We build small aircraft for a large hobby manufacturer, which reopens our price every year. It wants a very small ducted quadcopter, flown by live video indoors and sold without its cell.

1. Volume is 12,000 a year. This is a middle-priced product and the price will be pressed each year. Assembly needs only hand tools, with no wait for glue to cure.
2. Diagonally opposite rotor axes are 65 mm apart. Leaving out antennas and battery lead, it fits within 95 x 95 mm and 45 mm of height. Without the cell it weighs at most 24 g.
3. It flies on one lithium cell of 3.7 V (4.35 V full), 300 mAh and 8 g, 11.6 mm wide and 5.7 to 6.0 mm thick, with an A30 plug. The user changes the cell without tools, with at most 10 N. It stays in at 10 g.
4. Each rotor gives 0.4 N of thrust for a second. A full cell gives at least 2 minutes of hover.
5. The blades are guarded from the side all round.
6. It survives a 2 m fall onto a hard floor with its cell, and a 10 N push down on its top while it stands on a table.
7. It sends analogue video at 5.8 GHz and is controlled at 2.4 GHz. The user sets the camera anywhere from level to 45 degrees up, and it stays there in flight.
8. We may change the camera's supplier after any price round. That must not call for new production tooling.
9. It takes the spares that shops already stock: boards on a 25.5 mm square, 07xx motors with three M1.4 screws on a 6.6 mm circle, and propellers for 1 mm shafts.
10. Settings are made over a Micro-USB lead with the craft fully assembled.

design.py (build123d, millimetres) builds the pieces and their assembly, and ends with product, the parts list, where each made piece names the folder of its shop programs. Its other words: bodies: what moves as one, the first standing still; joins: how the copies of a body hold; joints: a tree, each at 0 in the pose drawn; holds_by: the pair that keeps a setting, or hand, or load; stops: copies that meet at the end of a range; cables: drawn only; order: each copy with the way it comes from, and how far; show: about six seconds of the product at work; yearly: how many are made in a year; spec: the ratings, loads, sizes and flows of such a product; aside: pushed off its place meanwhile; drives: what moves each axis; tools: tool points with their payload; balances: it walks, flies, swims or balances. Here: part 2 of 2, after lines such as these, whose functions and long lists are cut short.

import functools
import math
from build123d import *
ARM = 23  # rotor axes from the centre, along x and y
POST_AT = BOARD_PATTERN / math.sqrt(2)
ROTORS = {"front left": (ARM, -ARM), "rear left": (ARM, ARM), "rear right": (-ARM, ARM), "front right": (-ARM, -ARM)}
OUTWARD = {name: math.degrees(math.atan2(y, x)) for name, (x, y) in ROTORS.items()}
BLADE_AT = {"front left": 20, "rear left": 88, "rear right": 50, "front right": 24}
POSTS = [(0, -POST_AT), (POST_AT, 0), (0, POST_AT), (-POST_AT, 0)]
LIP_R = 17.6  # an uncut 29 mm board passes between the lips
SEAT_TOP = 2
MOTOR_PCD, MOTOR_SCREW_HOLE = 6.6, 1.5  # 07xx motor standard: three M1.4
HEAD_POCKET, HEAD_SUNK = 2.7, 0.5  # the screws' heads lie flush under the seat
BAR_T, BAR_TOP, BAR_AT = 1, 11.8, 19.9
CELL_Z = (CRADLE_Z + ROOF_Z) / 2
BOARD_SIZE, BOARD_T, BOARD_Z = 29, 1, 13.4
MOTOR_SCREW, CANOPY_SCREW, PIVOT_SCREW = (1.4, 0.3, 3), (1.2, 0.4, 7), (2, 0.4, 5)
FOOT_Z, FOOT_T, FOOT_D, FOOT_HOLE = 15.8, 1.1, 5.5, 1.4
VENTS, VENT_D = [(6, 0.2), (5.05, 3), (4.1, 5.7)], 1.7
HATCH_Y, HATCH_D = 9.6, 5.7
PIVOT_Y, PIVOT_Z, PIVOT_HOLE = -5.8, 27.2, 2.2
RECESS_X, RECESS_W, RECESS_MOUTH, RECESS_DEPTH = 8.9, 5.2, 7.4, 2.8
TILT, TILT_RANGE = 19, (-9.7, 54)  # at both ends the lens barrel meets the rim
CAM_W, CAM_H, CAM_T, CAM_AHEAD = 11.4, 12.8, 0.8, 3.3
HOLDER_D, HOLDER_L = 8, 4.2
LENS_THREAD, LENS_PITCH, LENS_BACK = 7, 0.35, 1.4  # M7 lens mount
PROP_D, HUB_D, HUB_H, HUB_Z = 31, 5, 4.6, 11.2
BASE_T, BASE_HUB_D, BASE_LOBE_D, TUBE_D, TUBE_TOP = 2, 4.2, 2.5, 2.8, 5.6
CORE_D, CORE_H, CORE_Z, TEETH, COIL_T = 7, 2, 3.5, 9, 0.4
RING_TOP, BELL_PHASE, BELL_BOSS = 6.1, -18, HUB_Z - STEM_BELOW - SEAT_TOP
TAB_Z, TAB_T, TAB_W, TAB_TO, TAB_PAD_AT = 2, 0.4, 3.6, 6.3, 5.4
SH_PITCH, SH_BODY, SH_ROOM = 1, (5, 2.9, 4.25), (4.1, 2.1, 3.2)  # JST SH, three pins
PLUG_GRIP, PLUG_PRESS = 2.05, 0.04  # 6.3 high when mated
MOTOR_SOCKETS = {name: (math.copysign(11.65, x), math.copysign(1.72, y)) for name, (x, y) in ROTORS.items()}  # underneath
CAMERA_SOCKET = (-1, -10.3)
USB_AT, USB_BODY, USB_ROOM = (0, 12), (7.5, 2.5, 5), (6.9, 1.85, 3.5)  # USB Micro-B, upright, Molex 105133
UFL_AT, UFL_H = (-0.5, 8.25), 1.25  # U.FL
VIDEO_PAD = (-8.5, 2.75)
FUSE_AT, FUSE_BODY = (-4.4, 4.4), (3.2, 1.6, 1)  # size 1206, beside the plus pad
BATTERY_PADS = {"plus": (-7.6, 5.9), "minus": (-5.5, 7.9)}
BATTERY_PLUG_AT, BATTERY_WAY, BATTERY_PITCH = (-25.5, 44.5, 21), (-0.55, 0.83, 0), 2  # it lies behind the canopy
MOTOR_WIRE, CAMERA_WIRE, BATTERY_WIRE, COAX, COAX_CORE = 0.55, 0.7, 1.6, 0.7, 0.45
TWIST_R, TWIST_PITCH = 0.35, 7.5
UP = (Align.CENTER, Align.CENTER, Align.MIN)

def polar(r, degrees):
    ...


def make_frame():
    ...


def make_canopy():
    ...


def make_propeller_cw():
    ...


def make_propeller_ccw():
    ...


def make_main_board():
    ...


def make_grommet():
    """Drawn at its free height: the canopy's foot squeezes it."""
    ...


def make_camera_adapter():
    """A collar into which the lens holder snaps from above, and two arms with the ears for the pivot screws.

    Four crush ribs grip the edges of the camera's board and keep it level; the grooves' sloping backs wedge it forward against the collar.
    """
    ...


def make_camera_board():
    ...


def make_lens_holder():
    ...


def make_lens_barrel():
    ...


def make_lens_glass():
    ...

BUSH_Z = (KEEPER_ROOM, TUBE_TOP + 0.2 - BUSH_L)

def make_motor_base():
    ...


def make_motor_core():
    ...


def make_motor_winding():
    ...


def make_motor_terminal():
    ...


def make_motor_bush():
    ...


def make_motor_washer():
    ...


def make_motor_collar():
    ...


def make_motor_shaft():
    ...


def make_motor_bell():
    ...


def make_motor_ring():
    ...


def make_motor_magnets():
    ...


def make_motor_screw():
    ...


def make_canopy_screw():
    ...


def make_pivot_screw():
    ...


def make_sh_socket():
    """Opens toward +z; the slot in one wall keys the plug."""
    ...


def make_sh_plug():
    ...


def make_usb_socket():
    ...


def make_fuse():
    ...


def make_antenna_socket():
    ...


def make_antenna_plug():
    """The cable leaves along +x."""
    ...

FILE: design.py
def make_battery_plug():
    """The wires enter the elbow at the origin along +z; the cell's plug goes in from -y, keyed by two bevelled corners."""
    with BuildPart() as plug:
        top = 1.8
        for width, depth, length in ((4.8, 3.6, 5.4), (5.8, 4.6, 3.2), (6.6, 5.4, 3)):
            with BuildSketch(Plane.XZ.offset(-top)):
                with Locations((0, 1.8)):
                    RectangleRounded(width, depth, 0.3)
            extrude(amount=length)
            top -= length
        with BuildSketch(Plane.XZ.offset(-top)) as mouth:
            with Locations((0, 1.8)):
                Rectangle(4.8, 3.2)
            chamfer(mouth.vertices().group_by(Axis.Y)[0], 0.8)
        extrude(amount=-5, mode=Mode.SUBTRACT)
        with Locations(Plane.XZ.offset(-top - 5)), Locations((0, 1.8)), GridLocations(BATTERY_PITCH, 1, 2, 1):
            Cylinder(0.5, 4, align=UP)
    return plug.part


# ================================================================ Places
MOTOR_AT = {name: Pos(x, y, SEAT_TOP) * Rot(Z=OUTWARD[name]) for name, (x, y) in ROTORS.items()}
BELL_AT = {name: Pos(x, y, SEAT_TOP) * Rot(Z=BLADE_AT[name] + BELL_PHASE) for name, (x, y) in ROTORS.items()}
PROP_AT = {name: Pos(x, y, HUB_Z) * Rot(Z=BLADE_AT[name]) for name, (x, y) in ROTORS.items()}
SOCKET_AT = {name: Pos(x, y, BOARD_Z) * Rot(Z=180 * (y > 0)) * Rot(X=180) for name, (x, y) in MOTOR_SOCKETS.items()}
BOARD_TOP = BOARD_Z + BOARD_T
CAMERA_SOCKET_AT = Location(Plane((CAMERA_SOCKET[0] - SH_BODY[2] / 2, CAMERA_SOCKET[1], BOARD_TOP + SH_BODY[1] / 2), x_dir=(0, 1, 0), z_dir=(1, 0, 0)))
ANTENNA_AT = VENTS[2]
UFL_PLUG_AT = Pos(*UFL_AT, BOARD_TOP) * Rot(Z=math.degrees(math.atan2(ANTENNA_AT[1] - UFL_AT[1], ANTENNA_AT[0] - UFL_AT[0])))
PIVOT = Pos(0, PIVOT_Y, PIVOT_Z) * Rot(X=-TILT)
CAMERA_AT = PIVOT * Pos(0, -CAM_AHEAD, 0) * Rot(X=90)
PLUG_AT = Location(Plane(BATTERY_PLUG_AT, x_dir=Vector(0, 0, 1).cross(Vector(BATTERY_WAY)), z_dir=BATTERY_WAY))
CLOCKWISE, ANTICLOCKWISE = ("rear left", "front right"), ("front left", "rear right")


def copies(piece, places):
    return [place * piece for place in places]


if __name__ == "__main__":
    motors, bells, sh_socket, sh_plug = MOTOR_AT.values(), BELL_AT.values(), make_sh_socket(), make_sh_plug()
    assembly = Compound(children=[
        Location() * make_frame(),  # Frame-1
        *copies(make_motor_base(), motors),  # Motor base
        *copies(make_motor_core(), motors),  # Motor core
        *copies(make_motor_winding(), motors),  # Motor winding
        *copies(make_motor_terminal(), motors),  # Motor terminal board
        *copies(make_motor_bush(), [at * Pos(Z=z) for at in motors for z in BUSH_Z]),  # Motor bush
        *copies(make_motor_washer(), motors),  # Motor thrust washer
        *copies(make_motor_bell(), bells),  # Motor bell
        *copies(make_motor_ring(), bells),  # Motor flux ring
        *copies(make_motor_magnets(), bells),  # Motor magnet ring
        *copies(make_motor_shaft(), bells),  # Motor shaft
        *copies(make_motor_collar(), bells),  # Motor shaft collar
        *copies(make_motor_screw(), [at * Pos(*polar(MOTOR_PCD / 2, 120 * k), HEAD_SUNK - SEAT_TOP) * Rot(X=180) for at in motors for k in range(3)]),  # Motor screw
        *copies(make_propeller_cw(), [PROP_AT[name] for name in CLOCKWISE]),  # Propeller CW
        *copies(make_propeller_ccw(), [PROP_AT[name] for name in ANTICLOCKWISE]),  # Propeller CCW
        Pos(Z=BOARD_Z) * make_main_board(),  # Main board-1
        *copies(make_grommet(), [Pos(x, y, BAR_TOP) for x, y in POSTS]),  # Grommet
        *copies(sh_socket, SOCKET_AT.values()),  # Motor socket
        *copies(sh_plug, SOCKET_AT.values()),  # Motor plug
        CAMERA_SOCKET_AT * sh_socket,  # Camera socket-1
        CAMERA_SOCKET_AT * sh_plug,  # Camera plug-1
        Pos(*USB_AT, BOARD_Z) * Rot(X=180) * make_usb_socket(),  # USB socket-1
        Pos(*UFL_AT, BOARD_TOP) * make_antenna_socket(),  # Antenna socket-1
        Pos(*FUSE_AT, BOARD_TOP) * make_fuse(),  # Fuse-1
        UFL_PLUG_AT * make_antenna_plug(),  # Antenna plug-1
        PLUG_AT * make_battery_plug(),  # Battery plug-1
        Location() * make_canopy(),  # Canopy-1
        *copies(make_canopy_screw(), [Pos(x, y, FOOT_Z + FOOT_T) for x, y in POSTS]),  # Canopy screw
        PIVOT * make_camera_adapter(),  # Camera adapter-1
        CAMERA_AT * make_camera_board(),  # Camera board-1
        CAMERA_AT * make_lens_holder(),  # Lens holder-1
        CAMERA_AT * make_lens_barrel(),  # Lens barrel-1
        CAMERA_AT * make_lens_glass(),  # Lens glass-1
        *copies(make_pivot_screw(), [Pos(s * RECESS_X, PIVOT_Y, PIVOT_Z) * Rot(Y=90 * s) for s in (1, -1)]),  # Pivot screw
    ])


# ================================================================ Wires
def point(place, *at):
    return (place * Pos(*at)).position


def way(place, *direction):
    return point(place, *direction) - place.position


def cable(d, finish, *stations):
    """Stations are (point, direction) on the frame, or (point, direction, body)."""
    return {"d": d, "finish": finish, "through": [[body[0] if body else "frame", [round(v, 2) for v in Vector(at)], [round(v, 3) for v in Vector(along).normalized()]] for at, along, *body in stations]}


def motor_lead(name):
    """Three twisted wires from the motor's terminal board, under the duct's wall and up into the plug."""
    motor, socket, (sx, sy) = MOTOR_AT[name], SOCKET_AT[name], (v / ARM for v in ROTORS[name])
    pad_z, mouth = TAB_Z + TAB_T + 0.3, SH_BODY[2] + PLUG_GRIP
    route = Edge.make_spline([point(motor, -TAB_TO - 3.6, 0, pad_z + 0.2), Vector(sx * 11.8, sy * 13.4, 5.5), Vector(sx * 10.4, sy * 9.8, 5.1), Vector(sx * 11, sy * 6, 3.6)],
                             tangents=[way(motor, -1, 0, 0), Vector(0.2 * sx, -sy, -0.2)])
    steps, wires = round(route.length / TWIST_PITCH * 5), []
    for k in range(3):
        def strand(t):
            side = route.tangent_at(t).cross(Vector(0, 0, 1)).normalized()
            turn = 2 * math.pi * (t * route.length / TWIST_PITCH + k / 3)
            return route.position_at(t) + (side * math.cos(turn) + side.cross(route.tangent_at(t)) * math.sin(turn)) * TWIST_R

        twisted = [(strand(i / steps), strand(min(i / steps + 0.002, 1)) - strand(max(i / steps - 0.002, 0))) for i in range(steps + 1)]
        wires.append(cable(MOTOR_WIRE, "black rubber", (point(motor, -TAB_PAD_AT - 0.5, 1.1 * (k - 1), pad_z), way(motor, -1, 0, 0)), *twisted,
                           (point(socket, SH_PITCH * (k - 1), 0, mouth), (0, 0, 1))))
    return wires


def camera_lead():
    """5 V, video and ground: a loose loop under the left arch, then up to the back of the camera."""
    wires = []
    for k, colour in enumerate(("#ea4f1c plastic", "yellow plastic", "black plastic")):
        s = 0.6 * k
        wires.append(cable(CAMERA_WIRE, colour, (point(CAMERA_SOCKET_AT, SH_PITCH * (k - 1), 0, SH_BODY[2] + PLUG_GRIP), (1, 0, -0.1)),
                           ((7.5 - 0.3 * s, -10.9 + 1.6 * s, 15.5 + 0.1 * k), (0.8, 0.6, 0)), ((11 - 1.2 * s, -5.6 + 0.4 * s, 15.6 + 0.2 * k), (0.3, 0.95, 0.1)),
                           ((8.6 - 1.2 * s, 0.2 - 0.7 * s, 17), (-0.9, 0.3, 0.35)), ((2 - 2.2 * s, -0.6, 21.2 - 0.5 * k), (-0.5, -0.5, 0.7)),
                           (point(PIVOT, 1.3 * (1 - k), CAM_T - CAM_AHEAD, -4), way(PIVOT, 0, -1, 0), "camera")))
    return wires


def battery_lead():
    wires = []
    for (x, y), colour, s in zip(BATTERY_PADS.values(), (RED, "black plastic"), (1, -1)):
        wires.append(cable(BATTERY_WIRE, colour, ((x, y, BOARD_TOP), (-0.5, 0.3, 1)), ((x - 4.8, y + 6.5, 20.4), (-0.3, 0.9, 0.3)),
                           (point(PLUG_AT, s * BATTERY_PITCH / 2, 0, 0), BATTERY_WAY)))
    return wires


def antennas():
    """Two coaxial leads, each stripped to a quarter wave: 31 for the receiver through the rearmost left vent, 13 for video through the tail."""
    x, y = ANTENNA_AT
    control, video = ((2.8, 8.4, 42.1), (-0.35, 0.65, 0.68)), ((-0.8, HATCH_Y + 1, 27.6), (0.1, 0.85, 0.5))
    return [cable(COAX, "black plastic", (point(UFL_PLUG_AT, 2.3, 0, UFL_H + 0.4), way(UFL_PLUG_AT, 1, 0, 0)), ((x + 0.7, y - 0.5, 19.6), (0, 0, 1)), ((x, y, 33), (0, 0, 1)), control),
            cable(COAX_CORE, "light grey plastic", control, ((-3.3, 19.4, 49.5), (-0.38, 0.75, 0.54)), ((-8.7, 31.3, 59.1), (-0.3, 0.72, 0.62))),
            cable(COAX, "black plastic", ((*VIDEO_PAD, BOARD_TOP), (0.2, 0.1, 1)), video),
            cable(COAX_CORE, "light grey plastic", video, ((-5.5, 22.2, 29.8), (-0.7, 1, 0.05)))]


# ================================================================ Product
MOTOR = "brushless outrunner motor 0702, 30000 KV, 1S 4.35 V 6 A, shaft 1"
CAMERA = "FPV nano camera 800 TVL, 5 V 0.1 A, M7 lens"
KV, CELL_VOLTS, FULL_VOLTS = 30000, 3.7, 4.35
RATED_AMPS, PEAK_AMPS, PEAK_THRUST = 3, 6, 0.4
TORQUE_PER_AMP = 60 / (2 * math.pi * KV)
NUMBER = {name: k + 1 for k, name in enumerate(ROTORS)}
PROPELLER = {name: f"Propeller {hand}-{k + 1}" for hand, names in (("CW", CLOCKWISE), ("CCW", ANTICLOCKWISE)) for k, name in enumerate(names)}
CAMERA_BACK = 3
CAMERA_PARTS = ["Camera board-1", "Lens holder-1", "Lens barrel-1", "Lens glass-1"]
GREEN, RED = "#a4ee12 translucent plastic", "#e5311e plastic"


def numbered(piece, count):
    return [f"{piece}-{k + 1}" for k in range(count)]


def stator(n):
    return [f"Motor {part}-{n}" for part in ("base", "core", "winding", "terminal board", "thrust washer")] + [f"Motor bush-{2 * n - k}" for k in (1, 0)]


def rotor(n):
    return [f"Motor {part}-{n}" for part in ("bell", "flux ring", "magnet ring", "shaft", "shaft collar")]


def bought(name, material, finish, grams, **more):
    return {"bought": name, "material": material, "finish": finish, "grams": grams, **more}


def thread(size, cuts=False):
    d, pitch, length = size
    return [{"male": True, "d": d, "pitch": -pitch if cuts else pitch, "from": [0, 0, 0], "to": [0, 0, -length]}]


def spin(turns):
    return {name: 360 * turns * (-1 if name in CLOCKWISE else 1) for name in ROTORS}


product = {
    "name": "65 mm ducted FPV quadcopter",
    "yearly": 12000,
    "pieces": {
        "Frame": {"folder": "frame", "material": "PP", "finish": "#eeeef0 plastic"},
        "Canopy": {"folder": "canopy", "material": "PC", "finish": GREEN},
        "Propeller CW": {"folder": "propeller_cw", "material": "PA6", "finish": GREEN},
        "Propeller CCW": {"folder": "propeller_ccw", "material": "PA6", "finish": GREEN},
        "Camera adapter": {"folder": "camera_adapter", "material": "PETG", "finish": "black plastic"},
        "Main board": {"folder": "main_board", "material": "FR4", "finish": "black plastic"},
        "Grommet": {"folder": "grommet", "material": "silicone", "finish": "black rubber"},
        "Motor base": bought(MOTOR, "aluminium 6061-T6", "black anodised", 0.12, threads=[
            {"male": False, "d": MOTOR_SCREW[0], "pitch": MOTOR_SCREW[1], "from": [*polar(MOTOR_PCD / 2, 120 * k), 0], "to": [*polar(MOTOR_PCD / 2, 120 * k), BASE_T]} for k in range(3)]),
        "Motor core": bought(MOTOR, "electrical steel M270-35A", "dark grey paint", 0.33),
        "Motor winding": bought(MOTOR, "copper", "copper", 0.26),
        "Motor terminal board": bought(MOTOR, "FR4", "dark grey paint", 0.02),
        "Motor bush": bought(MOTOR, "sintered bronze", "bronze", 0.02),
        "Motor thrust washer": bought(MOTOR, "PTFE", "white plastic", 0.001),
        "Motor bell": bought(MOTOR, "aluminium 7075-T6", "black anodised", 0.11),
        "Motor flux ring": bought(MOTOR, "steel DC01", "blackened steel", 0.2),
        "Motor magnet ring": bought(MOTOR, "neodymium magnet", "nickel", 0.21),
        "Motor shaft": bought(MOTOR, "stainless steel 420", "stainless steel", 0.07),
        "Motor shaft collar": bought(MOTOR, "brass C360", "brass", 0.01),
        "Motor screw": bought("thin pan head screw M1.4 x 3, cross recess, with thread lock patch", "steel", "blackened steel", 0.05, threads=thread(MOTOR_SCREW)),
        "Canopy screw": bought("washer head tapping screw 1.2 x 7, cross recess", "steel", "blackened steel", 0.09, threads=thread(CANOPY_SCREW, cuts=True)),
        # The pivot screws go in dry and hold by a patch of nylon, since adhesives craze the canopy and the adapter
        "Pivot screw": bought("button head socket screw M2 x 5, with nylon patch", "stainless steel 304", "stainless steel", 0.16, threads=thread(PIVOT_SCREW, cuts=True)),
        "Camera board": bought(CAMERA, "FR4", "black paint", 0.5),
        "Lens holder": bought(CAMERA, "PC", "black plastic", 0.1, threads=[{"male": False, "d": LENS_THREAD, "pitch": LENS_PITCH, "from": [0, 0, HOLDER_L], "to": [0, 0, 0]}]),
        "Lens barrel": bought(CAMERA, "aluminium 6061-T6", "#2c2d31 paint", 0.9, threads=[{"male": True, "d": LENS_THREAD, "pitch": LENS_PITCH, "from": [0, 0, HOLDER_L], "to": [0, 0, LENS_BACK]}]),
        "Lens glass": bought(CAMERA, "glass", "clear", 0.1),
        "Motor socket": bought("JST SH socket BM03B, 3 pins, upright", "PA6", "white plastic", 0.06),
        "Motor plug": bought("JST SH plug SHR-03V, 3 pins", "PA6", "white plastic", 0.04),
        "Camera socket": bought("JST SH socket SM03B, 3 pins, side entry", "PA6", "white plastic", 0.06),
        "Camera plug": bought("JST SH plug SHR-03V on the camera lead, 3 pins", "PA6", "white plastic", 0.04),
        "USB socket": bought("USB Micro-B socket Molex 105133, upright, three through-hole legs", "stainless steel 304", "nickel", 0.25),
        "Antenna socket": bought("U.FL socket", "phosphor bronze", "gold", 0.02),
        "Antenna plug": bought("U.FL plug of the 2.4 GHz antenna", "phosphor bronze", "gold", 0.04),
        "Fuse": bought("chip fuse 20 A, size 1206", "FR4", "white plastic", 0.02),
        "Battery plug": bought("A30 battery plug, right angle, round pins, 1S 4.35 V 15 A", "PA6", "black plastic", 0.45),
    },
    "bodies": {"frame": ["Frame-1"], **{f"{name} rotor": [*rotor(n), PROPELLER[name]] for name, n in NUMBER.items()}, "camera": ["Camera adapter-1", *CAMERA_PARTS, *numbered("Pivot screw", 2)]},
    "joins": [
        *[[PROPELLER[name], f"Motor shaft-{n}", "press"] for name, n in NUMBER.items()],
        *[[socket, "Main board-1", "solder"] for socket in (*numbered("Motor socket", 4), "Camera socket-1", "USB socket-1", "Antenna socket-1", "Fuse-1")],
        *[[f"Motor plug-{n}", f"Motor socket-{n}", "press"] for n in NUMBER.values()],
        ["Camera plug-1", "Camera socket-1", "press"],
        ["Antenna plug-1", "Antenna socket-1", "press"],
        ["Lens holder-1", "Camera board-1", "glue"],
        ["Lens glass-1", "Lens barrel-1", "glue"],
        ["Lens holder-1", "Camera adapter-1", "snap"],
        ["Camera board-1", "Camera adapter-1", "press"],
    ],
    "joints": [
        *[{"name": name, "type": "hinge", "on": "frame", "moves": f"{name} rotor", "at": [x, y, SEAT_TOP + CORE_Z], "axis": [0, 0, 1]} for name, (x, y) in ROTORS.items()],
        {"name": "camera tilt", "type": "hinge", "on": "frame", "moves": "camera", "at": [0, PIVOT_Y, PIVOT_Z], "axis": [-1, 0, 0],
         "range": [v - TILT for v in TILT_RANGE], "holds_by": ["Camera adapter-1", "Canopy-1"]},
    ],
    "stops": [{"joint": "camera tilt", "at": v - TILT, "between": ["Lens barrel-1", "Canopy-1"]} for v in TILT_RANGE],
    # The speed is the motor's free speed; its propeller holds it to about 46,000 rpm at the rated current
    "drives": [{"joint": name, "by": [f"Motor core-{n}", f"Motor magnet ring-{n}"], "rated": RATED_AMPS * TORQUE_PER_AMP, "peak": PEAK_AMPS * TORQUE_PER_AMP,
                "speed": KV * CELL_VOLTS * 6, "brake": False} for name, n in NUMBER.items()],
    "tools": [{"on": "Frame-1", "at": [0, 0, CELL_Z], "payload_kg": 0.008}],
    "balances": True,
    # Rails: VBAT 3.0 to 4.35 V, at the peak down to about 2.8 V even with a full cell, from the cell through the 15 A plug and the 20 A fuse to the four motor drives and the step-up converter: 6 A in a hover, 13 A at the rated torque.
    #   +5V 0.9 A from the synchronous step-up converter: the camera, the video amplifier and the linear regulator's +3V3 0.2 A for the chips. On USB alone the amplifier is off.
    # Each motor: its own three-phase drive on the main board, 3 A rated and 6 A for a second, through its socket and three twisted wires; no encoder or brake.
    #   All four at their peak draw 25 A, which in that second warms the supply's copper by about 22 K.
    #   As on other craft of this size, the 1.0 mm motor plugs run above their catalogue current of 1 A, for the few minutes that a cell lasts.
    # Camera: 5 V, video and ground through the camera socket. Receiver: U.FL socket and coaxial antenna. Video transmitter: soldered coaxial antenna.
    # Stop: the disarm command or loss of signal switches the drives off; pulling the battery plug is the hard cut.
    # The fuse blows on a short behind it. There is no charger: the plug is keyed, the flight computer watches the cell's voltage, and the cell is charged off the craft.
    "cables": [*[wire for name in ROTORS for wire in motor_lead(name)], *camera_lead(), *battery_lead(), *antennas()],
    "order": [
        {"put": ["Frame-1"]},
        *[{"put": stator(n) + rotor(n), "from": [0, 0, 1], "travel": 20} for n in NUMBER.values()],
        {"put": numbered("Motor screw", 12), "from": [0, 0, -1], "travel": 8},
        {"group": "electronics", "steps": [
            {"put": ["Main board-1"]},
            {"put": [*numbered("Motor socket", 4), "USB socket-1"], "from": [0, 0, -1], "travel": 8},
            {"put": ["Camera socket-1", "Antenna socket-1", "Fuse-1"], "from": [0, 0, 1], "travel": 8},
            {"put": ["Antenna plug-1", "Battery plug-1"], "from": [0, 0, 1], "travel": 8},
            *[{"put": [f"Grommet-{k + 1}"], "from": [x / POST_AT, y / POST_AT, 0], "travel": 8} for k, (x, y) in enumerate(POSTS)],
        ]},
        {"put": ["@electronics"], "from": [0, 0, 1], "travel": 15},
        {"put": numbered("Motor plug", 4), "from": [0, 0, -1], "travel": 15},
        {"group": "camera head", "steps": [
            {"put": CAMERA_PARTS},
            {"put": ["Camera adapter-1"], "from": list(way(PIVOT, 0, 0, -1)), "travel": 14},
        ]},
        {"group": "hood", "steps": [
            {"put": ["Canopy-1"]},
            {"put": ["@camera head"], "path": [list(way(PIVOT, 0, 6.5, 0)), [0, 0, -20]]},
        ]},
        {"put": ["Camera plug-1"], "path": [[3.6, 0, 0], [0, 0, 8]]},
        {"put": ["@hood"], "from": [0, 0, 1], "travel": 15},
        # The camera's ears slide back between the cheeks to clear the front screw and its driver; then the camera is brought to its pivot and screwed.
        {"put": ["Canopy screw-1"], "from": [0, 0, 1], "travel": 25, "aside": dict.fromkeys(["Camera adapter-1", *CAMERA_PARTS], [0, CAMERA_BACK, 0])},
        {"put": numbered("Canopy screw", 4)[1:], "from": [0, 0, 1], "travel": 8},
        *[{"put": [f"Pivot screw-{k + 1}"], "from": [s, 0, 0], "travel": 8} for k, s in enumerate((1, -1))],
        {"put": list(PROPELLER.values()), "from": [0, 0, 1], "travel": 10},
    ],
    "show": [
        {"move": {"camera tilt": 25}, "seconds": 0.8},
        {"move": {"camera tilt": -15}, "seconds": 0.8},
        {"move": {"camera tilt": 0, **spin(1)}, "seconds": 1.2},
        {"move": spin(10), "seconds": 3.5, "steady": True},
    ],
    # The length and height as drawn depend on how the battery lead and the antennas lie; the frame is square.
    "spec": {"grams": 19.5, "size": [2 * (ARM + LIP_R), None, None], "volts": CELL_VOLTS,
             "loads": [{"on": PROPELLER["front left"], "newtons": PEAK_THRUST, "way": [0, 0, 1]}, {"on": "Canopy-1", "newtons": 10, "way": [0, 0, -1]}]},
}
